**Hand-over after the customer visit: mini camera quadcopter with propeller guards**

The customer is a components maker with its own production lines and toolroom. It wants a first finished product under its own name: a small camera quadcopter for beginners who film indoors and in calm air. Planned volume is 50,000 a year. Its toolroom is busy, so pieces that need complicated tools should be few. The line assembles by hand, with screwdrivers.

What they need:

- **Size and mass:** at most 200 x 170 x 50 mm over everything, and 150 g at take-off. It carries no payload.
- **Flight:** 9 minutes of hover on one charge, from a 3.7 V battery, at a mean draw of 24 W. It must hold place and height with hands off the sticks.
- **Battery:** changed without tools. Spare packs charge away from the aircraft, from any USB-C source of 5 V and 1 A. The pack's case must be self-extinguishing to UL 94 V-0.
- **Guards:** the blades are guarded at the side and from above, against walls, curtains and a flat hand. A hand that presses on a guard with 5 N must not push it into the blades. Beginners break propellers, so the guards must come off without tools, and a propeller must be changeable without opening the body.
- **Camera:** the pilot moves the view from straight down to straight up in 4 seconds or less. The picture must not rattle in its mount.
- **Handling:** catches and buttons stand a firm thumb of 30 N. A hand round the body must not switch the aircraft off.
- **Hard landings:** reckon with 7 N downward at each motor.
- **Surroundings:** 0 to 40 °C, dry.

---

## What hovering costs

I design for 129 g, so each rotor carries 32 g, or 0.32 N. A 62 mm propeller sweeps 30 cm², which gives an induced speed of √(0.32 / (2 × 1.2 × 0.0030)) = 6.7 m/s and an ideal power of 2.1 W. Small blades reach little more than half of that ideal, so I count 3.7 W at the shaft: 2.4 mN m at 14,800 rpm.

Winding, bridge and shunt lose 2.5² × 0.26 Ω = 1.6 W per motor, iron and bearings about 0.3 W. Four motors then take 22 W. Electronics need about 2.5 W, and cell and switch lose 7.3² × 0.04 = 2 W. The total is 27 W, or 7.3 A.

Flight time therefore governs the layout, and every gram counts.

## Four rings round a narrow body

The rotors stand at x = ±50.5 and y = ±37, with a 36 mm wide body between them. The battery lies in the belly, the flight board over it, and the camera in the nose.

| Choice | Taken | Alternative | Why it loses |
|---|---|---|---|
| Propeller | 62 mm | 40 mm | Ideal power rises by 62/40 = 1.55; the draw goes to about 35 W and the flight to 6.3 min |
| | | 70 mm | Just fits, at 196 x 169 mm. It saves 11 % of ideal power, but larger rings, cages and blades add an estimated 8 g, which gives about 9 % back |
| Top guard | Clip-on cage | Grid moulded with the upper shell | A propeller change would mean taking out 18 shell screws |
| Camera drive | Servo behind the barrel, three gears | Servo on the tilt axis | It adds some 14 mm to the nose's width |
| | | Two larger gears over the same 22 mm | Each is 23 mm across and cuts through the shell seam, 7.5 mm under the axis |
| Charger | In the pack | In the aircraft | Spare packs could not charge alone |

The rings are guards. The bell mouth is already opening out at blade height, so I count no thrust from them.

## Rotors and their seats

Each rotor is driven directly by a bought 1103 brushless motor of 9,000 rpm/V. That is 1.06 mN m per ampere.

- **Torque:** hover needs 2.4 mN m against 3.3 rated. Full throttle needs 3.8 mN m, the motor's peak, so it is for bursts only; the controllers limit the current to 4 A.
- **Thrust:** it grows with speed squared, so 18,500 rpm gives 32 × (18.5/14.8)² = 50 g a rotor, about 1.5 times the weight.
- **Bearings:** two ball bearings, 1.5 x 4 x 2, carry the shaft.

The motor stands in a cup on three spokes. A third of 7 N over a 24.9 mm spoke, held at both ends, gives 2.33 × 24.9 / 2 = 29 N mm. On a section of about 1.5 x 2.05 mm that is 28 MPa, against some 40 for ABS. The third spoke is a trough 4.5 mm wide, because it carries the motor's leads under two hooks.

## Cages that come off by hand

One cage covers both rotors of a side, and the same piece fits left and right. Its domed bars are 1.6 x 1.4 mm. Four hooks snap under the upper shell's edge and two pegs locate it at the waist. The hoop stands about 6 mm over the blades. I estimate 0.9 mm of give per newton at the softest place, so contact comes at about 6.5 N.

## A camera without rattle

The barrel turns ±90° between two cheeks. A 2 g servo drives it 1:1 through three gears of 22 teeth, module 0.5. At 60°/s the full range takes 3 s.

Moulded gears need backlash; I allow 0.1 mm. A torsion spring in the camera gear keeps the teeth on one flank with 1.1 to 3.7 mN m. Even 7 g lying 5 mm off the axis makes only 0.34 mN m. The servo is rated at 8 mN m, and its clutch slips at 30 when the camera is knocked.

One carrier bears servo, idler and driven trunnion, so hardly any tooth force reaches the shells.

## Holding still in the air

A camera looking down through the belly window senses drift, and a barometer under foam senses height. The 7 g flight board floats on four gel grommets of 1.3 N/mm: √(5200 / 0.007) / 2π = 137 Hz, well under the rotors' 247 Hz in hover.

The video module sheds 1 W. Module and aluminium spreader together offer 28 cm², so at 13 W/m²K they run about 28 K over the air inside.

## A pack that slides in at the tail

The 1,000 mAh cell lies between two bulkheads, with the charger board ahead of it. A ramp leads the pack's nose down from the tall mouth, and a sprung tongue under the tail locks it. A thumb of 30 N acts about 5.8 mm from the tongue's root: 174 N mm on 19.2 x 1.3 mm gives 32 MPa. A tooth under the lid stops the tongue.

The power button lies flush and needs a two-second press. It is locked while the motors run.

## Materials and tools for 50,000 a year

| Pieces | Material | Process | What it asks of the shape |
|---|---|---|---|
| Shells | ABS | Injection moulding | The flanks lean, so the halves shut off in the light windows and no slide is needed |
| Cages | PA6-GF30 | Injection moulding | Parting in the middle of the bars |
| Propellers, servo and camera gear | PA6 | Injection moulding | Hubs cored from below; teeth and bore of the servo gear in one half |
| Idler | Acetal | Injection moulding | Gate sunk in a pocket |
| Carrier, barrel, lens ring, roof, panel, button | ABS | Injection moulding | One slide, in the carrier only |
| Pack's tray and lid | PC-ABS V0 | Injection moulding, ultrasonic weld | Energy director on the lid |
| Lights, belly window | PC | Injection moulding | Flange or edge hides the gate |
| Tilt spring | Spring steel | Coiling | A leg along the axis at each end |
| Heat spreader | Aluminium 1050 | Stamping, black anodising | Pilot hole |
| Foam pads | Foam | Die cutting | Plain outlines |
| Circuit boards | FR4 | Etching and reflow | |

Motors, servo, cell, cameras, cover glass, video module, switch, grommets, connectors, warning label and screws are bought.

## Leads, assembly and service

The nose camera's lead leaves through the hollow left trunnion. The button has a flatter, wider plug than the lights, so those two can't be swapped at the flight board. The camera's four-way plug does fit the video module's other port, so the short serial lead goes in first.

Belly window, flow camera and motors go into the lower shell first, then battery roof, flight board, light board, camera unit and video module. The upper shell is held above while the button's long lead is plugged in. Eighteen screws from below close the body. Propellers and cages follow, and stay accessible to the owner.

## Where the design stands

| Target | Result | Verdict |
|---|---|---|
| 200 x 170 x 50 mm | 180 x 156 x 44, with the camera at its worst tilt | Met |
| 150 g | 121 g budgeted; the pieces add up to about 129 | Met |
| 24 W | 27 W | Missed |
| 9 min | 1 Ah / 7.3 A = 8.2 min to an empty cell | Missed |
| Hands-off hover | Sensors provided | To be tested |
| Tool-free pack change | Estimated 25 N on the tongue | To be tested |
| USB-C, 5 V 1 A | Charger set to 0.75 A | To be tested with common sources |
| V-0 pack case | PC-ABS V0; its rating at the bulkheads' 0.8 mm is open | To be tested |
| 5 N on a guard | Contact at about 6.5 N, estimated | To be tested |
| Guards off by hand, propellers from outside | Clips, whose release force is open; two screws a propeller | To be tested |
| Full tilt in 4 s | 3 s | Met |
| No rattle | Spring outweighs imbalance, but doesn't take up the left trunnion's 0.25 mm of play; if that shows in the picture, its seat must be closer or sprung | To be tested in flight |
| 30 N thumb | Tongue 32 MPa; the strength of the switch itself and of the cages' clips is open | To be tested |
| No accidental switch-off | Flush, timed and locked, the last two by firmware | To be tested |
| 7 N landing | 28 MPa in the spokes | To be tested by drops |
| 0 to 40 °C | Video module 28 K over inside air; the cell's output at 0 °C is open | To be tested |
| Guarded against wall, curtain and flat hand | Rings and cages | To be tested |
| Few complicated tools | One mould with a slide, one progressive die | Met |
| Assembly by hand with screwdrivers | Also needs adhesive; soldering and welding are bought in | Missed |

The largest risk is thrust. A more cautious estimate gives only 90 g from all four rotors, which would not lift the aircraft, so a thrust test comes before any tool is cut. If it confirms the lower figure, stronger motors and propellers to match must go in first. Gating, current shunts and the soldering of the smallest chips also need proof on first pieces.

The cages leave gaps of up to about 19 mm, so they stop a palm but not a poking finger. Closer bars would cost weight and thrust and still leave the ducts open from below, so a label of 17 x 11 mm on the top panel, just ahead of the power button, warns to keep fingers out, and the manual repeats it. That doesn't remove the hazard, which stays open: does the customer want fingers kept out too? It would take closer bars above and a grid below.

Nine minutes take a larger cell, and room for it in the belly, before release: 7.3 A × 0.15 h = 1.1 Ah, plus what its own weight and a reserve demand. The model still has the 1,000 mAh cell and a belly sized for it. The draw has no cheap cure, since 70 mm propellers gain almost nothing: would the customer accept more than 24 W if the 9 minutes are kept?

A battery maker solders and welds the pack, and the boards' supplier solders the battery header's leads to the flight board. The price per piece is higher, but the line needs neither iron nor welder. May it glue the rest?

One more point is unsettled: only pulling the pack isolates the aircraft fully. With the power switch open, the flight board's input is still live, so its standing drain has to be worked out before release, and the manual must have the pack pulled for storage and repairs.

design.py (build123d, millimetres) builds the pieces and their assembly, and ends with product, the parts list, where each made piece names the folder of its shop programs. Its other words: bodies: what moves as one, the first standing still; joins: how the copies of a body hold; joints: a tree, each at 0 in the pose drawn; after: joints that move first; holds_by: the pair that keeps a setting, or hand, or load; stops: copies that meet at the end of a range; couples: gears, screws, belts and cables; springs: their two ends; cables: drawn only; order: each copy with the way it comes from, and how far; show: about six seconds of the product at work; comes_out: pulls right out; limbs: a latch, tab or flap that bends as part of its piece; yearly: how many are made in a year; spec: the ratings, loads, sizes and flows of such a product; drives: what moves each axis; tools: tool points with their payload; balances: it walks, flies, swims or balances. Part 1 of 3:

FILE: design.py
"""Mini camera quadcopter with four ducts and clip-on propeller cages. The nose points to +y."""

import math
from bisect import bisect
from functools import cache

from build123d import *


# Axes
ROTOR_X, ROTOR_Y = 50.5, 37
TILT_Y, TILT_Z = 64.5, 29
CORNERS = [(1, 1), (-1, 1), (-1, -1), (1, -1)]  # front right, front left, rear left, rear right

# Shells
WALL = 1.0
DRAFT = 1.0
SEAM_Z = 21.5  # where the shells meet on the outside, behind the cage rims
DUCT_SEAM_Z = 15.8  # where they meet inside the ducts
DUCT_R, RING_R, RING_TOP, LIP_REACH = 32.5, 38.3, 23.2, 4.6
# Plan of the four rings: z, ring radius, waist notch radius, front link (y, radius), rear link (y, radius), cheek's blend (x, radius)
DECK = [(11.5, 33.7, 3.7, 58.6, 3, -56.8, 4.5, 15, 0.4), (16.5, 36.6, 2.4, 60.9, 3.5, -59.8, 3.5, 16.4, 1),
        (SEAM_Z, RING_R, 2, 62.5, 4, -61.7, 2.8, 19.3, 1.8)]
DECK_UNDERSIDE, DECK_EDGE = [(0, 12), (20, 12.5), (40, 13.5), (60, 14.1), (80, 14.2)], 1.5  # y, z; radius of its edge
# Ridge between two ducts: x, z
SADDLE = [(6, 37), (12, 34), (15, 31), (18, 28.3), (23, 25.6), (31, 23.7), (42, RING_TOP), (ROTOR_X + 2, RING_TOP)]
# Bell mouth round the front right rotor: angle, how far it reaches out from the bore, share of the saddle's shape
MOUTH = [(0, 8, 0), (105, 8, 0), (120, 9, 0), (135, 15, 0), (145, 17, 0), (165, 12, 0.7), (180, 10, 1), (195, 12, 1), (210, 17, 1),
         (225, 22, 1), (240, 14, 1), (255, 9, 1), (270, 8, 0.5), (285, 8, 0), (360, 8, 0)]
# Back of the fuselage: y, foot (x, z), shoulder (x, z), half width and height of the crown
SPINE = [(-69, 15.2, 20.5, 14.5, 22.4, 9.5, 22.9), (-66.3, 16.5, 20.5, 15.4, 23.2, 9.5, 24.1), (-64, 17.3, 20.5, 14.6, 23.8, 8, 26.1),
         (-61, 18, 20.5, 11.3, 27, 8.2, 29.6), (-57.5, 17.6, 19.6, 10.7, 27.9, 8.3, 30.3), (-51, 17.5, 17.2, 11, 28.9, 8.7, 31.3),
         (-37, 17.3, 16.3, 11.6, 31, 9.6, 33.5), (-25, 17.3, 16.3, 12.1, 32.8, 10.2, 35.3), (0, 17.3, 16.3, 13.3, 36.5, 11.3, 39.2),
         (14, 17.3, 16.3, 14.1, 38.4, 12, 41.1), (32, 17.3, 16.3, 15.3, 39.2, 12.8, 42.1), (35.5, 17.3, 16.3, 15.5, 39.3, 13, 42.3),
         (41.5, 17.9, 16.8, 17.4, 39.5, 14.8, 42.7), (52, 17.8, 19, 17.4, 40, 14.9, 43.2), (60, 17.8, 20.5, 17.4, 40, 14.9, 43.2),
         (67, 17.8, 20.5, 17.4, 39.2, 14.9, 42.4), (72, 17.8, 20.5, 17.4, 36.9, 14.9, 40.2), (76.6, 17.8, 20.5, 17.5, 31.5, 14.9, 34.8)]
CROWN_Y, CROWN_R, CROWN_BEVEL = -52, 8.7, (2.8, 2.1)  # the crown's round end at the tail; width and depth of its bevel
# Belly: y, half width at the seam, underside, corner radius
BELLY_Z = 1.5
BELLY = [(-69, 14.8, 2.6, 3), (-66, 16.3, BELLY_Z, 3.4), (-60, 17.5, BELLY_Z, 3.8), (-52, 17.7, BELLY_Z, 4), (0, 17.7, BELLY_Z, 4),
         (22, 17.7, BELLY_Z, 4), (27, 17.7, 2.1, 4), (33, 17.7, 3.9, 4), (40, 17.7, 6.4, 4), (47, 17.7, 8.9, 4.2), (52, 17.8, 11.1, 4.2),
         (60, 17.8, 15, 3.6), (68, 17.8, 16.4, 3), (73.5, 17.8, 17.9, 3), (76.6, 17.8, 20, 3)]
TAIL_Y, TAIL_BOW, TAIL_LEAN, TAIL_ROOT = -66.3, 1.0, 1.5, 15.6  # at the seam; the tail leans out toward the belly
NOSE_Y, NOSE_FLAT, NOSE_BEVEL, NOSE_BLEND = 76.2, 14.6, 35, 1.5  # the cheeks' tips are bevelled outside this x
# How far the tips fall back, over and under the seam: distance from the seam, setback
NOSE_OVER, NOSE_UNDER = [(0, 0), (7, 0.15), (11, 0.5), (14, 1.3), (17, 3), (20, 6.2), (23, 11)], [(0, 0), (1.5, 0.25), (3, 1), (6, 4.6)]
GAP_HALF, GAP_Y, GAP_R, GAP_EDGE = 11, 51.3, 4, 0.4  # the camera's gap between the cheeks

# Thread-forming screws and their bosses
SCREW_D, SCREW_HEAD, SCREW_HEAD_H, SCREW_PILOT, SCREW_CLEAR, COUNTERBORE = 1.4, 2.7, 1.15, 1.1, 1.6, 2.9
SHELL_SCREW_L, BOARD_SCREW_L, GROMMET_SCREW_L = 3.5, 4, 6.5  # each grips two diameters or more
BOSS_D, BOSS_LEAD, BOSS_FLOOR, POST_D, PILOT_DEPTH, TIP_ROOM = 2.8, 0.7, 0.7, 3, 3.7, 0.5
RING_SCREW_R, RING_SCREW_ANGLES = 35.7, (-51.5, 48.5, 120)
RING_BOSS_Z = 18.7  # where the bosses of both shells meet
WAIST_SCREW, TAIL_SCREW, NOSE_SCREW = (40, 0), (16.7, -59.8), (13.9, 73.2)

# Motor seats and spokes, for the front right rotor
SEAT_D, SEAT_Z, SEAT_TOP, MOTOR_Z, SEAT_FLOOR = 15.3, 4.6, 10.2, 8.2, 1
MOTOR_HOLE_R, MOTOR_COUNTERBORE = 4.5, 3.5
SPOKE_ANGLES, SPOKE_W, SPOKE_DEPTH = (0, 120), 1.6, 2.2
DUCT_SPOKE_TOP = DUCT_SEAM_Z - 0.1
CHANNEL_ANGLE, CHANNEL_W, CHANNEL_ROOT_W, CHANNEL_ROOT_R, CHANNEL_WALL = 240, 4.5, 6.6, 11.7, 0.9
HOOK_RADII, HOOK_WINDOW, HOOK_L = (13.5, 27.3), 3.4, 2.3

# Belly
VENT_ROWS, VENT_PITCH, VENT_L, VENT_W = [(21.6, 7), (28.5, 5)], 4, 4, 1  # x and count of each row
FOOT_X, FOOT_W, FOOT_L, FOOT_SKEW, FEET_Y = 8.5, 3.3, 6.4, 1.2, (19, -43.8)
GRIP_Y, GRIP_L, GRIP_W, GRIP_GROOVE, GRIP_BARS, GRIP_RELIEF = 8, 14.8, 12.2, 2.2, (12.9, 16.3, 19.7), 0.7
BEZEL_Y, BEZEL_W, BEZEL_L, PAD_W, PAD_L, PAD_Z = 39.3, 26.4, 16.4, 23.3, 13.2, 6.2
WINDOW_Y, WINDOW_W, WINDOW_L, WINDOW_T, FLOW_X, FLOW_LENS_D, BLANK_D = 40.4, 19, 9, 1.4, 4.8, 4.6, 7.8
FLOW_Z, FLOW_W, FLOW_H = PAD_Z + WINDOW_T + WALL, 6.5, 2.6  # flow camera

# Top panel and lights
PANEL_Y, PANEL_Z, PANEL_TILT, PANEL_W, PANEL_L, PANEL_R, PANEL_T, PANEL_GAP = 33.1, 42.2, 3.2, 20.6, 32.4, 2.4, 1.2, 0.2
BUTTON_Y, BUTTON_W, BUTTON_L = -8.9, 7.4, 8.4  # on the panel
BADGE_Y, BADGE_W, BADGE_L, BADGE_RELIEF = 11.9, 11, 5.3, 0.5
LABEL_Y, LABEL_W, LABEL_L, LABEL_R, LABEL_T = 2.5, 17, 11, 1, 0.2  # finger warning, between button and badge
SWITCH_DROP, SWITCH_SCREW_X, SWITCH_TRAVEL = 6.8, 6.6, 0.25  # switch board under the panel's face
BUTTON_LIFT = 0.3  # free play under the panel, so that no tolerance holds the switch down
SWITCH_W, SWITCH_H, SWITCH_BODY_H, SWITCH_KNOB_D = 6, 4.3, 3.5, 3.5  # 6 x 6 tactile switch
FLANK_LIGHT = [(-48, 23.4), (-33, 23.2), (-31.7, 29.9), (-48.4, 28)]  # corners: y, z
FLANK_RIBS, FLANK_RIB_PITCH, FLANK_FLANGE = 4, 3, 1.35
TAIL_LIGHT_Y, TAIL_LIGHT_W, TAIL_LIGHT_L, TAIL_FLANGE = -64.3, 11, 1.3, 2.4

# Cages
CAGE_TOP, DOME_R, CAGE_T, BAR_W, BAR_BLEND, HOOP_R = 32.6, 95, 1.4, 1.6, 1.6, 22.8
RIM_R, RIM_T, RIM_Z, RIM_TOP, RIM_EDGE, RIM_END = 39.5, 1.1, 21.8, 24.6, 0.6, 123.5
# Each bar runs from the rim to the hub and out again
CAGE_BARS = [[(-1.9, -ROTOR_Y), (-1.6, 1), (-20.6, 32.8)], [(22.5, -31.8), (3.6, 0.4), (31, 23.4)]]
CAGE_HUB = [(-1.6, -5), (5.6, -3), (7, -1), (6.5, 2.8), (-3.7, 4.5), (-2.2, 1)]
CAGE_HUB_BAYS = [(2.2, -5, 3.2), (2.1, 8, 6.1), (8, -0.3, 2.7)]  # x, y, radius
BRIDGE_X, BRIDGE_W, BRIDGE_Z, PEGS_X, PEG_D = 47.8, 3.2, 23.5, (52, 59.5), 1.5
CLIP_ANGLES, CLIP_W, CLIP_Z, HOOK_W, HOOK_Z = (9, 109.5), 8, 18.4, 2, 17.9
HOOK_R, LIP_R, LIP_H, CAGE_SEAT_R, PEG_L = 36.4, 37.15, 0.4, 37.2, 2.2  # the hook's lip locks behind the upper shell's edge
CATCH_TOP = SEAM_Z - 0.6  # the wall behind each hook ends under the upper shell

# Motors and propellers
BELL_D, BELL_Z, BELL_TOP, SHAFT_D, PROP_SCREW_X = 14.2, 10.7, 17.1, 1.5, 3.6
BASE_D, BASE_H, BEARING_D, BEARING_W, STATOR_D, STACK_Z, STACK_H = 13, 2, 4, 2, 11.4, 11.6, 3
BELL_WINDOW_R, BELL_WINDOW_ANGLE = 4.6, 45
HUB_D, HUB_H, SHAFT_L, PROP_R = 10.2, 5.6, 3.5, 31
MOTOR_SCREW_L, PROP_SCREW_L, GEAR_SCREW_L = 3, 7, 4  # M1.4
PAN_HEAD, CLOSE_CLEAR = (2.5, 0.8), 1.5  # JCIS 10-70, type 3
# Blade of the clockwise propeller: radius, height of its middle over the bell, pitch angle, thickness
BLADE = [(3, 2.7, 23, 1.3), (9, 2.9, 22, 1.15), (15, 3.1, 21, 1.05), (21, 3.2, 18, 0.95), (27, 3.4, 16, 0.9), (33, 3.6, 14, 0.85)]
BLADE_FRONT = [(2.8, 3.6), (4.7, 8), (5.9, 12), (6.1, 16), (5.7, 22), (4.7, 29.5)]  # leading edge in plan
BLADE_BACK = [(-2.8, 3.6), (-4.7, 8.3), (-6, 12.7), (-6.1, 17), (-5.5, 22), (-4.6, 30)]

# Camera barrel, round the tilt axis
BARREL_R, BARREL_BACK, BARREL_HALF, BARREL_EDGE = 10.5, 12.3, 10.1, 1.8
HOOD_D, HOOD_Y, LUG_Y, LUG_ANGLE, RING_D, GLASS_D, GLASS_T = 16.7, 11.6, 12.5, 40, 14.4, 12.4, 0.7
CHEEK_BOSS_D, CHEEK_BOSS_X, TRUNNION_D, TRUNNION_X, LEAD_BORE = 11, 10.8, 4.4, 12.1, 2.4
BARREL_SCREWS, BARREL_POCKET = [(6.6, 8.1), (-6.6, -8.1)], ((-3.7, 4.2), -10.4, (-7, -1.5))  # x, z; the pocket's x, floor and z
BARREL_WALL, BARREL_SEAT = 1.1, 1.1
SENSOR_W, SENSOR_BACK, SENSOR_FRONT, LENS_D, LENS_Y = 8.5, -1.5, 4.5, 6, 10.6  # camera module
TONGUE_W, SEAT_PLAY = 7, (0.25, 0.4)  # the trunnions' seats: the left one bears, the right one only catches a blow

# Tilt drive
MODULE, TEETH, BACKLASH, GEAR_X, GEAR_W, GEAR_HUB_D, GEAR_WEB = 0.5, 22, 0.1, 13.5, 1.5, 4.6, 0.8
STUB_D, STUB_FLAT, IDLER_PIN, PIN_PLAY, PIN_END = 3, 1.1, 2, 0.1, 16.2
GEAR_PITCH = MODULE * TEETH
IDLER_Y, SERVO_Y = TILT_Y - GEAR_PITCH, TILT_Y - 2 * GEAR_PITCH
# The gates of idler and camera gear lie in pockets, which keep their scars off carrier and cheek: place and depth
GATE_POCKET_D, IDLER_GATE, CAMERA_GATE = 2.6, ((3, 0), 0.4), ((2.6, -1.8), 0.2)
# A torsion spring in the camera gear's cup presses the teeth on one flank: 1.1 N mm looking down, 3.7 N mm looking up
SPRING_WIRE, SPRING_R, SPRING_TURNS, SPRING_PITCH, SPRING_WIND, SPRING_BEND, SPRING_LEG = 0.3, 3.2, 5, 0.32, 170, 0.5, 0.6
CUP_D, SPRING_GAP, SPRING_HOLE, SPRING_HOLE_Y = 8, 0.2, 1, 0.75
SERVO_X, SERVO_L, SERVO_W, SERVO_OFFSET, EAR_X, EAR_PITCH = (-3, 11.2), 16, 8.2, 4, 7.7, 19.6
SERVO_BOSS_D, SERVO_BOSS_X, SERVO_END, SERVO_THREAD = 5, 12.2, GEAR_X + GEAR_W - GEAR_WEB, 3.9
SPLINE_D, SPLINE_ROOT_D, SPLINE_TEETH = 3, 2.6, 15
CARRIER_Z, PLATE_X, CARRIER_PAD = SEAM_Z + 0.1, (12.25, 13.35), (-8, 3, 33.8)  # pad: x from, x to, top
CARRIER_SCREWS, CARRIER_DOWELS, DOWEL_D = [(9.9, 37.2), (9.9, 45.2), (-5.5, 47.3)], [(9.9, 41.2), (-1.3, 47.3)], 1.4

# Battery, in the aircraft's coordinates
PACK_HALF, PACK_Z, PACK_TOP, PACK_FRONT, PACK_LEAD, CAP_TOP = 14, 3.4, 14.8, 26.8, 1.3, SEAM_Z - 0.4
CELL, CELL_Y, CELL_PLAY, BULKHEAD_T = (25.5, 52.5, 8), -19.3, 0.25, 0.8  # size 802550 with its protection board
PACK_GUIDES, PACK_STOP_Z, PACK_WALL, LID_T = (-37, -2, 18), 7, 1, 1
DIRECTOR, WELD_BEAD = (0.5, 0.1, 0.3), 0.1  # the lid's energy director: root, tip, height; the height to which it melts down
PACK_RIM = PACK_TOP - LID_T - WELD_BEAD
LATCH_HALF, LATCH_STEP_Y, LATCH_Y, LATCH_BOW_HALF, DISH_Y, DISH_W, DISH_L = 9.6, -56.3, -52.3, 7.9, -59.2, 9, 12
DISH_DEPTH, DISH_SLOPE, DISH_RIB_PITCH, LATCH_T, TAB_T, LATCH_BEND = 0.6, (0.7, 2.4), 2.8, 1.3, 1.2, 3.9
LATCH_ROOT, TAB_HALF, TAB_END, CATCH_Y, CATCH_PLAY, LATCH_BARB = TAIL_Y + 2, 3.9, -47.2, -49.4, 0.25, 0.7
CELL_PAD, CELL_PAD_R = (18, 40, 2), 2  # the lid squeezes it by 30 %
CHARGER_HALF, CHARGER_Y, CHARGER_Z, CHARGER_LED = 12.7, (8.3, 25.4), 9.6, (-10.2, 15.7)
CHARGER_SCREWS, CHARGER_RESTS = [(-9.6, 11.9), (9.6, 22.4)], [(-9.6, 22.4), (9.6, 14.5)]
CELL_PADS_X, CELL_PADS_Y, CELL_LEAD_BEND = (3, -3, -7), 17.9, 4.5
USB_X, USB_Y, USB_W, USB_H, USB_MOUTH, USB_BACK = 10.5, 14.5, 8.94, 3.16, 3.4, 3.4  # USB Type-C shell
BLADES_X, BLADE_Z, JACK_W, JACK_L, JACK_H = (-4.2, -1.8, 1.8, 4.2), 12, 11.4, 6, 3.2  # four-blade connector
HEADER_Y, HEADER_EAR_Z, HEADER_SCREWS, PIGTAIL_BEND = PACK_FRONT + JACK_L, 12.4, [(7.4, 33.6), (-7.4, 33.6)], 4.4

# Boards and their supports
BOARD_T = 0.8
FLIGHT_Z, FLIGHT_Y, FLIGHT_HALF, FLIGHT_WING, FLIGHT_CLEAR = 17.7, (-17.8, 31.8), 14.5, 26.5, 3
FLIGHT_TOP = FLIGHT_Z + BOARD_T
FLIGHT_SCREWS, MOUNT_D = [(11, 29.2), (-11, 29.2), (18.6, -14.7), (-18.6, -14.7)], 3.8
# The 7 g board floats at 140 Hz on its four gel grommets, well under the rotors' 245 Hz; the lips as fitted
GROMMET_D, GROMMET_NECK, GROMMET_LIP, GROMMET_SQUEEZE, SLEEVE_D, SLEEVE_T = 4.2, 3, 1.4, 0.2, 2, 0.2
ROOF_Z, ROOF_Y, ROOF_RAMP, ROOF_RAMP_HALF = PACK_TOP + 0.15, (-57.5, 8), 6, 10
ROOF_SCREWS = [(s * (PACK_HALF + 1.7), y) for s in (1, -1) for y in (-52, -21)]
LIGHT_Z, LIGHT_Y, LIGHT_HALF, LIGHT_SCREWS = 23, (-60, -33), 10, [(0, -53), (0, -45)]
VIDEO_Z, VIDEO_Y, VIDEO_HALF, VIDEO_CAN_H = 23, (-31, -9), 11, 2
VIDEO_SCREWS, VIDEO_RESTS, VIDEO_PORT_X, VIDEO_PORT_Y = [(8, -21.5), (-8, -21.5)], [(8, -29), (-8, -29)], 7.5, -12.1
# Heat spreader on the video module: a trough whose wings widen toward the nose, as the spine does
SPREADER_Y, SPREADER_HALF, SPREADER_WINGS, SPREADER_ANGLE, SPREADER_T, SPREADER_BEND = (-38, 0), 2.8, (6.5, 11), 45, 0.5, 0.5
SPREADER_HOLE_Y, SPREADER_HOLE_D, SPREADER_CORNER = -4, 2, 1
SWITCH_BOARD_HALF, SWITCH_BOARD_Y, SWITCH_SCREWS = 8.9, (-5.7, 5.7), [(SWITCH_SCREW_X, 0), (-SWITCH_SCREW_X, 0)]
BAROMETER, FOAM_W, FOAM_R, FOAM_T, FOAM_HOLE = (-9.3, 21.5), 9.6, 1, 1.5, 3.5
# Sockets: Molex Pico-Lock 2.0 for the motors, JST SH for signals, and the flatter, wider JST SHL for the button on the flight board,
# so that its lead and the lights' can't be swapped. Width, height, y of the mouth and of the back
SOCKETS = {"motor": (9.8, 2, -4.2, 3.4), "two": (4, 2.9, -2.6, 1.7), "three": (5, 2.9, -2.6, 1.7), "four": (6, 2.9, -2.6, 1.7),
           "button": (4.8, 1.9, -3, 1.3)}
PLUG_GRIP, PLUG_TIGHT = 1.6, 0.04
MOTOR_SOCKET = (17.6, 6.1)  # of the front right motor; its mouth looks outboard
# The other sockets on top of the flight board: x, y, angle (0: the mouth looks to the tail)
SERVO_SOCKET, SWITCH_SOCKET, LIGHT_SOCKET, VIDEO_SOCKET = (-9.3, -11.5, 180), (9.5, 20, 0), (-2.7, -11.5, 0), (7.5, -11.5, 180)
LAMP_SOCKET = (-3.5, -37)  # under the light board
AERIAL = (-2.2, 23.2)


# ---------------------------------------------------------------- sculpted bodies
def polar(r, angle, centre=(0, 0)):
    return centre[0] + r * math.cos(math.radians(angle)), centre[1] + r * math.sin(math.radians(angle))


def glide(rows, t):
    """The row at t, on a smooth curve through the given rows that never overshoots them."""
    k = min(max(bisect([row[0] for row in rows], t) - 1, 0), len(rows) - 2)
    step = rows[k + 1][0] - rows[k][0]
    u, out = (t - rows[k][0]) / step, []
    for i in range(1, len(rows[0])):
        rates = [(b[i] - a[i]) / (b[0] - a[0]) for a, b in zip(rows, rows[1:])]
        slopes = [rates[0], *(2 * p * q / (p + q) if p * q > 0 else 0 for p, q in zip(rates, rates[1:])), rates[-1]]
        out.append((1 + 2 * u) * (1 - u) ** 2 * rows[k][i] + u * u * (3 - 2 * u) * rows[k + 1][i]
                   + step * u * (1 - u) * ((1 - u) * slopes[k] - u * slopes[k + 1]))
    return out


def stations(rows, count, column):
    """Evenly spaced rows along y, each with the factor by which a wall thickens where that column slopes."""
    for k in range(count):
        y = rows[0][0] + (rows[-1][0] - rows[0][0]) * k / (count - 1)
        yield y, math.hypot(1, glide(rows, y + 0.5)[column] - glide(rows, y - 0.5)[column]), *glide(rows, y)


def rounded_section(y, half, radii):
    """A section across the fuselage from its right half (x, z), with the corners between its ends rounded."""
    points = [Vector(x, y, z) for x, z in half] + [Vector(-x, y, z) for x, z in half[::-1]]
    edges, last = [], points[0]
    for a, b, c, r in zip(points, points[1:], points[2:], radii + radii[::-1]):
        u, v = (a - b).normalized(), (c - b).normalized()
        cut = min(r / math.tan(math.radians(u.get_angle(v)) / 2), 0.45 * (a - b).length, 0.45 * (c - b).length)
        edges += [Edge.make_line(last, b + u * cut), Edge.make_bezier(b + u * cut, b + u * cut * 0.45, b + v * cut * 0.45, b + v * cut)]
        last = b + v * cut
    return Wire([*edges, Edge.make_line(last, points[-1]), Edge.make_line(points[-1], points[0])])


def block(x, y, z):
    """A box from ranges along x, y and z."""
    return Solid.make_box(max(x) - min(x), max(y) - min(y), max(z) - min(z), Plane((min(x), min(y), min(z))))


def post(at, d, root, tip, draft=DRAFT):
    """An upright pin or boss that has diameter d at its tip and widens toward its root."""
    wide = d / 2 + abs(tip - root) * math.tan(math.radians(draft))
    return Solid.make_cone(wide, d / 2, abs(tip - root), Plane((*at, root), z_dir=(0, 0, tip - root)))


def hole(at, d, z0, z1):
    """An upright cylinder between two heights."""
    return Solid.make_cylinder(d / 2, abs(z1 - z0), Plane((*at, min(z0, z1))))


def both_sides(shapes):
    return [s for shape in shapes for s in (shape, shape.mirror(Plane.YZ))]


def right_ducts(shapes):
    """Shapes drawn round the origin, put at the front right rotor and mirrored to the rear one."""
    front = [shape.moved(Location((ROTOR_X, ROTOR_Y, 0))) for shape in shapes]
    return front + [shape.mirror(Plane.XZ) for shape in front]


def left_of(x):
    return block((-130, x), (-120, 120), (-30, 60))


def deck_outline(row, inset=0.0, z=None):
    """The outline of the four rings with their links to nose and tail."""
    r, notch, z = row[1] - inset, row[2] + inset, row[0] if z is None else z
    centre, notch_x = (ROTOR_X, ROTOR_Y), ROTOR_X + math.sqrt((r + notch) ** 2 - ROTOR_Y ** 2)
    start = -math.degrees(math.atan2(ROTOR_Y, notch_x - ROTOR_X))
    halves = []
    for way, link_y, link_r, wrap in ((1, row[3] - inset, row[4] + inset, 0), (-1, -row[5] - inset, row[6] + inset, 40)):
        end = 180 - math.degrees(math.asin((link_y + link_r - ROTOR_Y) / (r + link_r)))
        arcs = [[polar(r, t, centre) for t in (a, (a + b) / 2, b)] for a, b in ((start, -45), (-45, 110), (110, end))]
        arcs.append([polar(link_r, t, polar(r + link_r, end, centre)) for t in (end - 180, (end - 270 - wrap) / 2, -90 - wrap)])
        x, y = arcs[-1][-1]
        if way > 0:
            arcs += [[(x, y), (row[7], y)], [polar(row[8] + inset, t, (row[7], row[3] + row[8])) for t in (-90, -130, -170)]]
        else:
            arcs.append([(x, y), (TAIL_ROOT, y + (x - TAIL_ROOT) * math.tan(math.radians(wrap)))])
        halves.append([[(x, way * y) for x, y in run] for run in arcs])
    front, rear = halves
    right = [run[::-1] for run in rear[::-1]] + [[rear[0][0], (notch_x - notch, 0), front[0][0]]] + front
    left = [[(-x, y) for x, y in run[::-1]] for run in right[::-1]]
    runs = [[(*p, z) for p in run] for run in right + [[right[-1][-1], left[0][0]]] + left + [[left[-1][-1], right[0][0]]]]
    return Wire([Edge.make_three_point_arc(*run) if len(run) == 3 else Edge.make_line(*run) for run in runs])


def hull_ends(inset, far):
    """Trims the tail in plan, with draft from the seam toward the height far. Under the seam the tail's outside leans out."""
    def outline(z):
        tail = TAIL_Y + inset + abs(z - SEAM_Z) * math.tan(math.radians(DRAFT)) * (1 if (z - SEAM_Z) * (far - SEAM_Z) > 0 else -1)
        if far < SEAM_Z and not inset:
            tail = TAIL_Y - TAIL_LEAN * (SEAM_Z - z) / (SEAM_Z - BELLY_Z)
        corners = [(29, tail + 4 * TAIL_BOW, z), (29, 90, z), (-29, 90, z), (-29, tail + 4 * TAIL_BOW, z)]
        return Wire([*(Edge.make_line(a, b) for a, b in zip(corners, corners[1:])),
                     Edge.make_three_point_arc(corners[-1], (0, tail, z), corners[0])])
    return Solid.make_loft([outline(SEAM_Z + math.copysign(22, SEAM_Z - far)), outline(far)], ruled=True)


def before_nose(inset, rows, way):
    """All that lies ahead of the right cheek's tip, which rounds off upward (1) or downward (-1) from the seam."""
    sections, bevel = [], math.radians(NOSE_BEVEL)
    for k in range(-1, 11):
        rise = rows[-1][0] * k / 10
        back = glide(rows, abs(rise))[0] * math.copysign(1, k)
        slope = glide(rows, abs(rise) + 0.5)[0] - glide(rows, abs(abs(rise) - 0.5))[0]
        y, z, r = NOSE_Y - back - inset * math.hypot(1, slope), SEAM_Z + way * rise, NOSE_BLEND + 1 - inset
        centre = (NOSE_FLAT - (NOSE_BLEND + 1) * math.tan(bevel / 2), y - r)
        arc = [(*polar(r, 90 - NOSE_BEVEL * t, centre), z) for t in (0, 0.5, 1)]
        corners = [arc[2], (22, arc[2][1] - (22 - arc[2][0]) * math.tan(bevel), z), (22, 85, z), (-5, 85, z), (-5, y, z), arc[0]]
        sections.append(Wire([Edge.make_three_point_arc(*arc), *(Edge.make_line(a, b) for a, b in zip(corners, corners[1:]))]))
    return Solid.make_loft(sections)


def behind_crown(wall):
    """All that lies over the bevel round the crown's end."""
    z, ahead = glide(SPINE, CROWN_Y)[-1], glide(SPINE, CROWN_Y + 1)[-1]
    (wide, deep), r = CROWN_BEVEL, CROWN_R - 0.4 * wall
    ring = turned([(r - wide, deep - wall), (r + wide, -deep - wall), (r + 4 * wide, -1.5 * deep - wall), (r + 4 * wide, 4), (r - wide, 4)])
    return Location((0, CROWN_Y, z), (math.degrees(math.atan(ahead - z)), 0, 0)) * (ring & block((-20, 20), (-20, 0), (-9, 9)))


def behind_tail(floor):
    """The space behind the leaning tail, above a height."""
    return block((-20, 20), (TAIL_Y - 6, TAIL_Y + 3), (floor, SEAM_Z + 1)).cut(hull_ends(0, -5))


def camera_gap(grow, far):
    """The gap between the cheeks, with draft from the seam toward the height far."""
    with BuildPart() as gap:
        for z in (SEAM_Z + math.copysign(10, SEAM_Z - far), far):
            more = grow + (z - SEAM_Z) * math.copysign(math.tan(math.radians(DRAFT)), far - SEAM_Z)
            with BuildSketch(Plane((0, GAP_Y + 20, z))):
                RectangleRounded(2 * (GAP_HALF + more), 2 * (20 + more), GAP_R + more)
        loft(ruled=True)
    return gap.part


def soften_gap(body):
    """Rounds the edge in which the camera's gap meets the skin."""
    rim = [e for e in body.edges() if e.center().Y > GAP_Y - 1 and 0.1 < e.center().X < GAP_HALF + 0.5]
    return body.fillet(GAP_EDGE, [e for e in rim if abs((e % 0.5).Z) < 0.99 or e.center().Y > TILT_Y
                                  if abs(e.center().Z - SEAM_Z) > 0.1 and e.geom_type != GeomType.LINE])


def mouth_height(angle, reach, share):
    """Height of the upper skin at a distance from the bore: a quarter ellipse that flows into the saddle at the waist."""
    x, y = polar(DUCT_R + reach, angle, (ROTOR_X, ROTOR_Y))
    ring = (RING_TOP - DUCT_SEAM_Z) * math.sqrt(1 - (1 - min(reach / LIP_REACH, 1)) ** 2) + 0.01 * max(reach - 7, 0) ** 2
    if not share:
        return DUCT_SEAM_Z + ring
    other = math.hypot(x - ROTOR_X, y + ROTOR_Y) - DUCT_R
    fullness = 0.5 + 0.2 * min(max((ROTOR_X - x) / 20, 0), 1)
    saddle = (glide(SADDLE, x)[0] - DUCT_SEAM_Z) * (4 * reach * other / (reach + other) ** 2) ** fullness
    return DUCT_SEAM_Z + ring + (saddle - ring) * share


def mouth_section(angle, wall):
    """A radial section through the bell mouth, or through the room a wall inside it."""
    far, share = glide(MOUTH, angle)
    profile = lambda u: Vector(DUCT_R + far * u * u + 0.1 * u, mouth_height(angle, far * u * u, share))
    points = []
    for k in range(11):
        along = (profile(k / 10 + 0.02) - profile(max(k / 10 - 0.02, 0))).normalized()
        points.append(profile(k / 10) + Vector(along.Y, -along.X) * 1.05 * wall)
    floor = DUCT_SEAM_Z - wall
    points[0] = Vector(points[0].X, floor)
    place = lambda r, z: Vector(*polar(r, angle, (ROTOR_X, ROTOR_Y)), z)
    skin = Edge.make_spline([place(p.X, p.Y) for p in points], parameters=list(range(11)))
    foot = place(points[-1].X, floor)
    return Wire([skin, Edge.make_line(skin @ 1, foot), Edge.make_line(foot, skin @ 0)])


@cache
def upper_body(wall=0.0):
    """The right half of the upper skin as a solid, or the room that lies a wall inside it."""
    rings = [mouth_section(angle, wall) for angle in range(0, 360, 10)]
    mouth = Solid.make_loft(rings + rings[:1]) & block((0, 100), (0, 100), (0, 50))
    sections = []
    for y, steep, foot_x, foot_z, shoulder_x, shoulder_z, crown_x, top in stations(SPINE, 50, 5):
        lean = (foot_x - shoulder_x) / (shoulder_z - foot_z)
        half = [(foot_x - wall * (math.hypot(1, lean) - 2 * lean), foot_z - 2 * wall),
                (shoulder_x - wall * (1 - 0.4 * min(lean, 1)), shoulder_z - wall * (steep - 0.55 + 0.4 * min(lean, 1))),
                (crown_x - 0.42 * wall, top - wall * steep)]
        sections.append(rounded_section(y, half, [2.5 - wall, 2.5 - wall]))
    spine = (Solid.make_loft(sections) & hull_ends(wall, 50)).cut(left_of(-wall)).cut(before_nose(wall, NOSE_OVER, 1), behind_crown(wall))
    edge = [(0.0, 10), (0.02, RING_TOP - 0.8), (3.2, RING_TOP + 3.2)] if not wall else [(wall, 10), (wall + 0.02, RING_TOP + 3.2)]
    plan = Solid.make_loft([deck_outline(DECK[-1], inset, z) for inset, z in edge + [(edge[-1][0], 50)]], ruled=True)
    front, rear = mouth & plan, mouth.mirror(Plane.XZ) & plan
    body = spine.fuse(front.fuse(rear)).cut(camera_gap(wall, 50)).solid()
    return body if wall else soften_gap(body)


def deck_floor(rise):
    """All that lies under the deck's underside, lifted by rise."""
    with BuildPart() as under:
        with BuildSketch(Plane.YZ):
            with BuildLine():
                curve = Spline([(-y, z + rise) for y, z in DECK_UNDERSIDE[:0:-1]] + [(y, z + rise) for y, z in DECK_UNDERSIDE])
                Polyline(curve @ 1, ((curve @ 1).X, 0), ((curve @ 0).X, 0), curve @ 0)
            make_face()
        extrude(amount=100, both=True)
    return under.part


@cache
def lower_body(wall=0.0):
    """The right half of the lower skin as a solid, before the ducts are bored, or the room that lies a wall inside it."""
    top, sections = SEAM_Z + 5, []
    for y, steep, half, bottom, r in stations(BELLY, 50, 1):
        side = lambda z: half - wall + (z - SEAM_Z) * math.tan(math.radians(1.5))
        sections.append(rounded_section(y, [(side(top), top), (side(bottom), bottom + wall * steep)], [r - wall]))
    belly = Solid.make_loft(sections) & hull_ends(wall, -5)
    deck = Solid.make_loft([deck_outline(row, 1.1 * wall) for row in DECK]).cut(left_of(2))
    if wall:
        duct_walls = right_ducts([post((0, 0), 2 * (DUCT_R + 1.2 * wall), 5, SEAM_Z, 0.6)])
        waist = block((2, ROTOR_X + 1), (-55, 55), (5, DUCT_SEAM_Z)).cut(deck_floor(wall), *duct_walls)
        deck = deck.cut(block((-100, 100), (-100, 100), (0, DUCT_SEAM_Z))).fuse(waist)
    else:
        deck = deck.cut(deck_floor(0)).solid()
        deck = deck.fillet(DECK_EDGE, [e for e in deck.edges() if e.center().X > 3 and e.bounding_box().max.Z < DUCT_SEAM_Z])
    belly = belly.cut(left_of(-wall), block((-100, 100), (-100, 100), (SEAM_Z, 40))).cut(before_nose(wall, NOSE_UNDER, -1))
    body = belly.fuse(deck).cut(camera_gap(wall, -5)).solid()
    return body if wall else soften_gap(body)


@cache
def under_seam():
    """All that lies under the face on which the shells meet."""
    ducts = both_sides(right_ducts([hole((0, 0), 2 * (RING_R - 1.8), DUCT_SEAM_Z, 30)]))
    nose = block((-GAP_HALF - 2.5, GAP_HALF + 2.5), (GAP_Y - 2.5, 60), (0, 40))
    waist = [block((-ROTOR_X, ROTOR_X), (-ROTOR_Y, ROTOR_Y), (DUCT_SEAM_Z, 30)), block((-25, 25), (-56, 56), (DUCT_SEAM_Z, 30)).cut(nose)]
    return block((-120, 120), (-110, 110), (-20, SEAM_Z)).cut(*ducts, *waist)


# ---------------------------------------------------------------- shells
PANEL_PLACE = Location((0, PANEL_Y, PANEL_Z), (PANEL_TILT, 0, 0))
# The right side's nine shell screws: place, and height of the face on which their bosses meet
SHELL_SCREWS = [((x, way * y), RING_BOSS_Z) for way in (1, -1)
                for x, y in (polar(RING_SCREW_R, a, (ROTOR_X, ROTOR_Y)) for a in RING_SCREW_ANGLES)]
SHELL_SCREWS += [(WAIST_SCREW, RING_BOSS_Z), (TAIL_SCREW, RING_BOSS_Z), (NOSE_SCREW, SEAM_Z)]


def prism(points, plane, start, end, radius=0.0):
    """A polygon on a plane, extruded between two offsets from it."""
    with BuildPart() as bar:
        with BuildSketch(plane.offset(start)) as outline:
            Polygon(*points, align=None)
            if radius:
                fillet(outline.vertices(), radius)
        extrude(amount=end - start, dir=plane.z_dir)
    return bar.part.solid()


def slab(w, length, r, y, z0, z1, x=0.0, grow=0.0):
    """A rounded plate from z0 to z1, larger all round by grow at z1."""
    with BuildPart() as plate:
        for z, more in ((z0, 0), (z1, grow)):
            with BuildSketch(Plane((x, y, z))):
                if r < min(w, length) / 2:
                    RectangleRounded(w + 2 * more, length + 2 * more, r + more)
                else:
                    SlotOverall(w + 2 * more, length + 2 * more)
        loft(ruled=True)
    return plate.part.solid()


def rod_x(y, z, d, x0, x1):
    """A cylinder along x."""
    return Solid.make_cylinder(d / 2, abs(x1 - x0), Plane((min(x0, x1), y, z), z_dir=(1, 0, 0)))


def turned(profile):
    """A body of revolution about z from its profile (r, z)."""
    with BuildPart() as body:
        with BuildSketch(Plane.XZ):
            Polygon(*profile, align=None)
        revolve(axis=Axis.Z)
    return body.part.solid()


def shell_boss(at, tip, root, play=0.0):
    """A boss of the upper shell with its lead-in, or the seat that takes it."""
    r = BOSS_D / 2 + play
    lead_in = Solid.make_cone(r, r - 0.25, BOSS_LEAD, Plane((*at, tip + BOSS_LEAD), z_dir=(0, 0, -1)))
    return post(at, 2 * r, root, tip + BOSS_LEAD, DRAFT / 2).fuse(lead_in)


def spoke_top(r):
    """Height of the spokes, which rise from the motor cup to the duct."""
    return SEAT_TOP + (DUCT_SPOKE_TOP - SEAT_TOP) * (r - SEAT_D / 2) / (DUCT_R - SEAT_D / 2)


def radial(r0, r1, across, low, high, angle, taper=0.0):
    """A bar along a radius that follows the spokes' slope, from low to high about their top."""
    faces = [Wire.make_polygon([(r, across[0] + taper, spoke_top(r) + low), (r, across[1] - taper, spoke_top(r) + low),
                                (r, across[1], spoke_top(r) + high), (r, across[0], spoke_top(r) + high)]) for r in (r0, r1)]
    return Solid.make_loft(faces, ruled=True).rotate(Axis.Z, angle)


def wire_channel():
    """The trough for the motor leads, from inside the seat through the duct's wall."""
    half, root, floor = CHANNEL_W / 2 - CHANNEL_WALL, CHANNEL_ROOT_W / 2 - CHANNEL_WALL, CHANNEL_WALL - SPOKE_DEPTH - 0.1
    return [radial(BASE_D / 2 - 1.2, DUCT_R + 2, (-half, half), floor, 1.5, CHANNEL_ANGLE),
            radial(BASE_D / 2 - 0.9, CHANNEL_ROOT_R - CHANNEL_WALL, (-root, root), floor, 1.4, CHANNEL_ANGLE)]


def hook_windows():
    """The openings under the two hooks, through which the mould forms them."""
    half = CHANNEL_W / 2 - CHANNEL_WALL
    return [radial(r - HOOK_WINDOW / 2, r + HOOK_WINDOW / 2, (-half, half), -5, 0, CHANNEL_ANGLE) for r in HOOK_RADII]


def motor_holes():
    return [polar(MOTOR_HOLE_R, 180 + 120 * k) for k in range(3)]


def seat_counterbores():
    return [post(at, MOTOR_COUNTERBORE, SEAT_Z - 1, MOTOR_Z - SEAT_FLOOR) for at in motor_holes()]


@cache
def motor_mount():
    """One motor cup with its two thin spokes and its wire channel, round the origin."""
    seat, bore, half = SEAT_D / 2, BASE_D / 2 + 0.1, CHANNEL_W / 2
    with BuildPart() as mount:
        add(turned([(0, SEAT_Z), (seat - 0.3, SEAT_Z), (seat, SEAT_TOP), (0, SEAT_TOP)]))
        fillet(mount.edges().sort_by(Axis.Z)[0], 0.7)
        add([radial(seat - 0.5, DUCT_R + 0.9, (-SPOKE_W / 2, SPOKE_W / 2), -SPOKE_DEPTH, -0.15, a, 0.08) for a in SPOKE_ANGLES])
        add([radial(seat - 1, DUCT_R + 0.7, (-half, half), -SPOKE_DEPTH - 0.1, -0.1, CHANNEL_ANGLE, 0.08),
             radial(seat - 1.5, CHANNEL_ROOT_R, (-CHANNEL_ROOT_W / 2, CHANNEL_ROOT_W / 2), -SPOKE_DEPTH - 0.4, -0.05, CHANNEL_ANGLE, 0.08)])
        # The cup is cored round three bosses, and pilots the motor's foot
        cup = turned([(0, SEAT_Z + WALL), (bore - 0.3, SEAT_Z + WALL), (bore, MOTOR_Z), (bore, SEAT_TOP - 0.3), (bore + 0.2, SEAT_TOP),
                      (bore + 0.2, 12), (0, 12)])
        add(cup.cut(*[post(at, MOTOR_COUNTERBORE + 1.8, SEAT_Z, MOTOR_Z) for at in motor_holes()]), mode=Mode.SUBTRACT)
        add([*wire_channel(), *hook_windows(), *seat_counterbores(), *[hole(at, SCREW_CLEAR, SEAT_Z, SEAT_TOP) for at in motor_holes()]],
            mode=Mode.SUBTRACT)
        for r, side in zip(HOOK_RADII, (1, -1)):
            add([radial(r - HOOK_L / 2, r + HOOK_L / 2, sorted((side * (half - 0.05), -side * 0.5)), 0, CHANNEL_WALL, CHANNEL_ANGLE),
                 radial(r - HOOK_L / 2, r + HOOK_L / 2, sorted((side * (half - 0.05), side * (half - CHANNEL_WALL))),
                        -0.3, 0.1, CHANNEL_ANGLE)])
    return mount.part.solid()


def trunnion_tongue(play, x0, x1):
    """The lower shell's tongue, which closes a trunnion's seat from below"""
    half = TONGUE_W / 2 + play
    outline = [(TILT_Y - half - 0.5, SEAM_Z - 0.5), (TILT_Y + half + 0.5, SEAM_Z - 0.5), (TILT_Y + half, TILT_Z), (TILT_Y - half, TILT_Z)]
    return prism(outline, Plane.YZ, x0, x1)


def trunnion_seats():
    return [rod_x(TILT_Y, TILT_Z, TRUNNION_D + play, s * (GAP_HALF - 0.5), s * (GAP_HALF + WALL + 0.5)) for s, play in zip((-1, 1), SEAT_PLAY)]


def bezel_recess(grow):
    """The shallow dish round the downward window; it deepens toward the rear, where the belly is lower."""
    rear, front = BEZEL_Y - BEZEL_L / 2, BEZEL_Y + BEZEL_L / 2
    floor = [(rear - 3, 0), (front + 3, 0), (front + 3, 10.6 + grow), (WINDOW_Y, 7 + grow), (rear + 2.4, 6.7 + grow),
             (rear - 3, 1.2 + 1.4 * grow)]
    return slab(BEZEL_W + 2 * grow, BEZEL_L + 2 * grow, 5 + grow, BEZEL_Y, 0.5, 13, grow=-0.3) & prism(floor, Plane.YZ, -20, 20)

def grip_outline(inset, z0, z1, grow=0.0):
    """A U that is open toward the nose."""
    end = GRIP_Y + GRIP_L - min(inset, 0)
    if grow < 0:
        ramp = prism([(0, z0 - 1), (end - grow, z0 - 1), (end, z0), (end + grow, z1), (0, z1)], Plane.YZ, -20, 20)
    else:
        ramp = block((-20, 20), (0, end + 1), (0, 9))
    return slab(GRIP_W - 2 * inset, 2 * (GRIP_L - inset), 4.2 - inset, GRIP_Y + GRIP_L, z0, z1, grow=grow) & ramp


def vents(grow, z):
    """The right side's two rows of slots."""
    return [slab(VENT_L + 2 * grow, VENT_W + 2 * grow, VENT_L, VENT_PITCH * (k - (count - 1) / 2), z, 15, x) for x, count in VENT_ROWS
            for k in range(count)]


def battery_mouth():
    """The opening in the tail and the notch in the belly for the battery's latch."""
    return [prism([(-PACK_HALF - 0.2, PACK_Z - 0.1), (PACK_HALF + 0.2, PACK_Z - 0.1), (PACK_HALF + 0.4, SEAM_Z + 1),
                   (-PACK_HALF - 0.4, SEAM_Z + 1)], Plane.XZ, 58, 72),
            latch_outline(0.2, 0, PACK_Z)]


def latch_outline(play, z0, z1):
    """The latch as it lies in the belly."""
    half, bow, step = LATCH_HALF + play, LATCH_BOW_HALF + play, LATCH_STEP_Y + play
    with BuildPart() as outline:
        with BuildSketch(Plane.XY.offset(z0)):
            with BuildLine():
                Polyline((-bow, step), (-half, step), (-half, TAIL_Y - 4), (half, TAIL_Y - 4), (half, step), (bow, step))
                ThreePointArc((bow, step), (0, LATCH_Y + play), (-bow, step))
            make_face()
        extrude(amount=z1 - z0)
    return outline.part.solid()


def clip_catches(grow, top):
    """The notches in the lower rings in which the cages' hooks reach under the upper shell's edge."""
    notch = slab(8, HOOK_W + 0.4 + 2 * grow, 0.15 + grow / 2, 0, top, 12 - grow, HOOK_R + 3.8 - grow, grow=0.15)
    return right_ducts([notch.rotate(Axis.Z, a) for a in CLIP_ANGLES])


@cache
def make_lower_shell():
    """Belly, lower rings, spokes and motor cups."""
    floor = BELLY_Z + WALL
    mount = FLIGHT_Z - GROMMET_LIP
    supports = [(at, MOUNT_D, mount, FLIGHT_TOP + GROMMET_LIP + SLEEVE_T - GROMMET_SCREW_L - TIP_ROOM) for at in FLIGHT_SCREWS if at[0] > 0]
    supports += [(at, POST_D, ROOF_Z, ROOF_Z - PILOT_DEPTH) for at in ROOF_SCREWS if at[0] > 0]
    supports += [(HEADER_SCREWS[0], POST_D, HEADER_EAR_Z, HEADER_EAR_Z - PILOT_DEPTH)]
    with BuildPart() as shell:
        # Right half. Inside: bosses, posts, the battery's rails, stops and catch, and the backing of pockets, bezel and grip
        bosses = [post(at, COUNTERBORE + 1.5, 1, z + 0.1 * (z == SEAM_Z), 0.6) for at, z in SHELL_SCREWS]
        posts = [post(at, d, 0, top, 0.5) for at, d, top, _ in supports]
        rails = [block((11, 12), (TAIL_Y, PACK_FRONT - 2), (0, PACK_Z - 0.05))]
        rails += [prism([(PACK_HALF + 0.2, 0), (19, 0), (19, 11.5), (PACK_HALF + 0.4, 11.5)], Plane.XZ, -y - 0.5, -y + 0.5)
                  for y in PACK_GUIDES]
        rails += [slab(WALL, 3, 0.2, PACK_FRONT + 1.55, PACK_STOP_Z, 0, FLIGHT_SCREWS[0][0], grow=0.07)]
        catch = prism([(CATCH_Y - 2.4, floor - 0.5), (CATCH_Y, floor - 0.5), (CATCH_Y, PACK_Z - 0.1), (CATCH_Y - 1, PACK_Z - 0.1),
                       (CATCH_Y - 2.4, floor + 0.1)], Plane.YZ, -5, 5)
        backing = [bezel_recess(WALL), grip_outline(-0.8, 0, floor + GRIP_RELIEF),
                   slab(WINDOW_W + 2, WINDOW_L + 2, WINDOW_L + 2, WINDOW_Y, 3, FLOW_Z), *clip_catches(0.8, CATCH_TOP),
                   slab(POST_D - 0.2, 4, 0.2, HEADER_SCREWS[0][1] + 2, FLOW_Z, 3, HEADER_SCREWS[0][0], grow=0.06)]
        add(lower_body().cut(lower_body(WALL).cut(*bosses, *posts, *rails, catch, *backing)))
        # Bores of the ducts, relief of the belly, vents, counterbores and the battery's mouth
        bores = right_ducts([turned([(0, 5), (DUCT_R + 0.6, 5), (DUCT_R, DUCT_SEAM_Z), (DUCT_R + 1.2, DUCT_SEAM_Z),
                                     (DUCT_R + 1.45, DUCT_SEAM_Z + 2.2), (DUCT_R + 1.95, RING_BOSS_Z + 0.3), (0, RING_BOSS_Z + 0.3)])])
        island = grip_outline(GRIP_GROOVE + 0.2, BELLY_Z - 0.2, BELLY_Z + GRIP_RELIEF + 0.1, 0.9)
        groove = grip_outline(0, BELLY_Z - 0.1, BELLY_Z + GRIP_RELIEF, -0.9).cut(island)
        counterbores = [post(at, COUNTERBORE, 0, z - BOSS_FLOOR, 0.6).fuse(hole(at, SCREW_CLEAR, 10, z + 1)) for at, z in SHELL_SCREWS]
        reliefs = [shell_boss(at, z, SEAM_Z + 1, 0.1) for at, z in SHELL_SCREWS if z < SEAM_Z]
        pilots = [hole(at, SCREW_PILOT, bottom, top + 1) for at, _, top, bottom in supports]
        add([*bores, bezel_recess(0), groove, *vents(0, 10), *battery_mouth(), *counterbores, *reliefs, *pilots,
             *clip_catches(0, SEAM_Z + 1), *right_ducts(wire_channel()[:1])], mode=Mode.SUBTRACT)
        # Feet, motor mounts and the trunnion's lower seat
        feet = []
        for y, way in zip(FEET_Y, (1, -1)):
            foot = prism([(FOOT_X, y), (FOOT_X + FOOT_W, y), (FOOT_X + FOOT_W, y + way * FOOT_L), (FOOT_X, y + way * (FOOT_L - FOOT_SKEW))],
                         Plane.XY, 0, floor - 0.1, 0.4)
            feet.append(foot.chamfer(0.25, None, foot.edges().group_by(Axis.Z)[0]))
        blade = prism([(GAP_HALF + 0.02, SEAM_Z - 1), (GAP_HALF + WALL + 0.05, SEAM_Z - 1), (GAP_HALF + WALL - 0.03, TILT_Z),
                       (GAP_HALF + 0.1, TILT_Z)], Plane.XZ, -TILT_Y - 6, -TILT_Y + 6)
        add([*feet, *right_ducts([motor_mount()]), blade & trunnion_tongue(0, GAP_HALF - 1, GAP_HALF + 2)])
        mirror(about=Plane.YZ)
        # Grip bars and window pad. Inside: the flow camera's pocket and the carrier's posts and dowels, with their ribs
        bars = [slab(GRIP_W - 2 * GRIP_GROOVE - 2.1, 1.2, 0.2, y, BELLY_Z - 0.55, BELLY_Z + 0.1, grow=0.55) for y in GRIP_BARS]
        pad = slab(PAD_W - 0.8, PAD_L - 0.8, 5.4, WINDOW_Y - 0.2, PAD_Z, PAD_Z + 3.4, grow=0.8) & bezel_recess(WALL / 2)
        standing = [slab(FLOW_W + 2.1, FLOW_W + 2.1, 1, WINDOW_Y, 5, FLOW_Z + 2, FLOW_X),
                    *[post(at, POST_D, 5, CARRIER_Z, 0.5) for at in CARRIER_SCREWS],
                    *[post(at, DOWEL_D + 1, 5, CARRIER_Z, 0.5) for at in CARRIER_DOWELS],
                    *[slab(abs(x0 - x1) + 0.8, abs(y0 - y1) + 0.8, 0.2, (y0 + y1) / 2, CARRIER_Z - 0.4, 5, (x0 + x1) / 2, grow=0.15)
                      for (x0, y0), (x1, y1) in (CARRIER_SCREWS[:2], (CARRIER_SCREWS[2], CARRIER_DOWELS[1]))]]
        dowel = turned([(0, 0), (DOWEL_D / 2, 0), (DOWEL_D / 2, WALL + 0.2), (DOWEL_D / 2 - 0.3, WALL + 0.5), (0, WALL + 0.5)])
        outside = prism([(y, z + WALL / 2) for y, _, z, _ in BELLY[7:11]] + [(BELLY[10][0], 0), (BELLY[7][0], 0)], Plane.YZ, -20, 20)
        add([*bars, pad, *[shape.cut(outside).cut(bezel_recess(0.7 * WALL)) for shape in standing],
             *[dowel.moved(Location((*at, CARRIER_Z))) for at in CARRIER_DOWELS]])
        add([slab(WINDOW_W + 0.2, WINDOW_L + 0.2, WINDOW_W, WINDOW_Y, 3, PAD_Z + WINDOW_T),
             hole((FLOW_X, WINDOW_Y), FLOW_LENS_D + 0.3, 5, 12),
             slab(FLOW_W + 0.3, FLOW_W + 0.3, 0.2, WINDOW_Y, FLOW_Z, 13, FLOW_X),
             *[hole(at, SCREW_PILOT, CARRIER_Z - PILOT_DEPTH, 25) for at in CARRIER_SCREWS], *trunnion_seats()], mode=Mode.SUBTRACT)
    return shell.part


def panel_recess():
    return PANEL_PLACE * slab(PANEL_W + 2 * PANEL_GAP, PANEL_L + 2 * PANEL_GAP, PANEL_R + PANEL_GAP, 0, -PANEL_T, 2, grow=0.2)


def flank_opening(play, x0, x1):
    """The outline of the right flank light, along x."""
    with BuildPart() as opening:
        with BuildSketch(Plane.YZ.offset(x0)) as outline:
            Polygon(*FLANK_LIGHT, align=None)
            if play:
                offset(amount=-play, kind=Kind.INTERSECTION)
            fillet(outline.vertices(), 1 - play)
        extrude(amount=x1 - x0)
    return opening.part.solid()


def flank_relief(over):
    """The room for the core under a flank window's lintel, up to a height over its corners. Its face runs from the outer skin under
    those corners to the inner skin over the sill's"""
    (_, rear_low), (_, front_low), (front, front_high), (rear, rear_high) = FLANK_LIGHT
    sections = []
    for y, low, high in ((rear + 0.05, rear_low + 1, rear_high - 1), (front - 0.15, front_low + 1, front_high - 1.2)):
        top, bottom = flank_x(y, high), flank_x(y, low) - 1.2 * WALL
        lean = (bottom - top) / (high - low)
        corners = [(5, low - 2), (bottom + 2 * lean, low - 2), (top - over * lean, high + over), (5, high + over)]
        sections.append(Wire.make_polygon([(x, y, z) for x, z in corners]))
    return Solid.make_loft(sections, ruled=True)


def pad_notch(reach):
    """The notch in the back wall of the camera's gap, for the carrier's pad."""
    x0, x1, top = CARRIER_PAD
    return prism([(x0 - 0.4, SEAM_Z - 1), (x1 + 0.4, SEAM_Z - 1), (x1 + 0.1, top + 0.1), (x0 - 0.1, top + 0.1)], Plane.XZ,
                 -GAP_Y - reach, -GAP_Y + WALL + 0.5)


def tail_slit(play, z0, z1):
    return slab(TAIL_LIGHT_W - 2 * play, TAIL_LIGHT_L - 2 * play, TAIL_LIGHT_L, TAIL_LIGHT_Y, z0, z1)


@cache
def make_upper_shell():
    """Spine, cheeks and the bell mouths of the four ducts."""
    with BuildPart() as shell:
        # Right half. Inside: screw bosses with webs to the rim, sockets for the cage's pegs and the ledge under the panel
        bosses = [shell_boss(at, z, 26) if z < SEAM_Z else shell_boss(at, z - 1, 44) for at, z in SHELL_SCREWS]
        web = block((RING_SCREW_R, RING_R - 0.5), (-0.9, 0.9), (SEAM_Z - 1, 26))
        webs = right_ducts([web.rotate(Axis.Z, a) for a in RING_SCREW_ANGLES])
        # Each nose boss is one with the cheek's walls, so that the core has no fin beside it
        webs += [block((GAP_HALF, 20), (NOSE_SCREW[1] - 0.4, 80), (SEAM_Z - 1, 44))]
        sockets = [post((x, 0), PEG_D + 2.1, 26, RING_TOP - PEG_L) for x in PEGS_X]
        ledge = PANEL_PLACE * slab(PANEL_W + 2, PANEL_L + 3.6, PANEL_R + 0.8, 0.8, -PANEL_T - WALL, 1, grow=0.25)
        add(upper_body().cut(upper_body(WALL).cut(*bosses, *webs, *sockets, ledge), under_seam().cut(*bosses[:-1])))
        # Openings
        hatch = PANEL_PLACE * slab(PANEL_W - 2, PANEL_L - 2.4, PANEL_R - 1, 0, -4, 0, grow=0.25)
        grip, r = SHELL_SCREW_L - BOSS_FLOOR, SCREW_PILOT / 2
        pilots = [turned([(0, -1), (r, -1), (r, grip), (0.2, grip + TIP_ROOM), (0, grip + TIP_ROOM)]).moved(Location((*at, z)))
                  for at, z in SHELL_SCREWS]
        pilots += [post(NOSE_SCREW, SCREW_PILOT - 0.1, SEAM_Z + grip - 0.1, SEAM_Z + 11, 0.3)]  # it cores the tall boss
        pegs = [hole((x, 0), PEG_D + 0.1, RING_TOP - PEG_L - 0.3, RING_TOP + 1) for x in PEGS_X]
        add([panel_recess(), hatch, flank_opening(0, 9, 18), flank_relief(0), tail_slit(0, 22.5, 30),
             trunnion_tongue(0.1, GAP_HALF - 0.5, GAP_HALF + WALL + 0.5), *pilots, *pegs], mode=Mode.SUBTRACT)
        mirror(about=Plane.YZ)
        add([pad_notch(0.5), *trunnion_seats()], mode=Mode.SUBTRACT)
    return shell.part
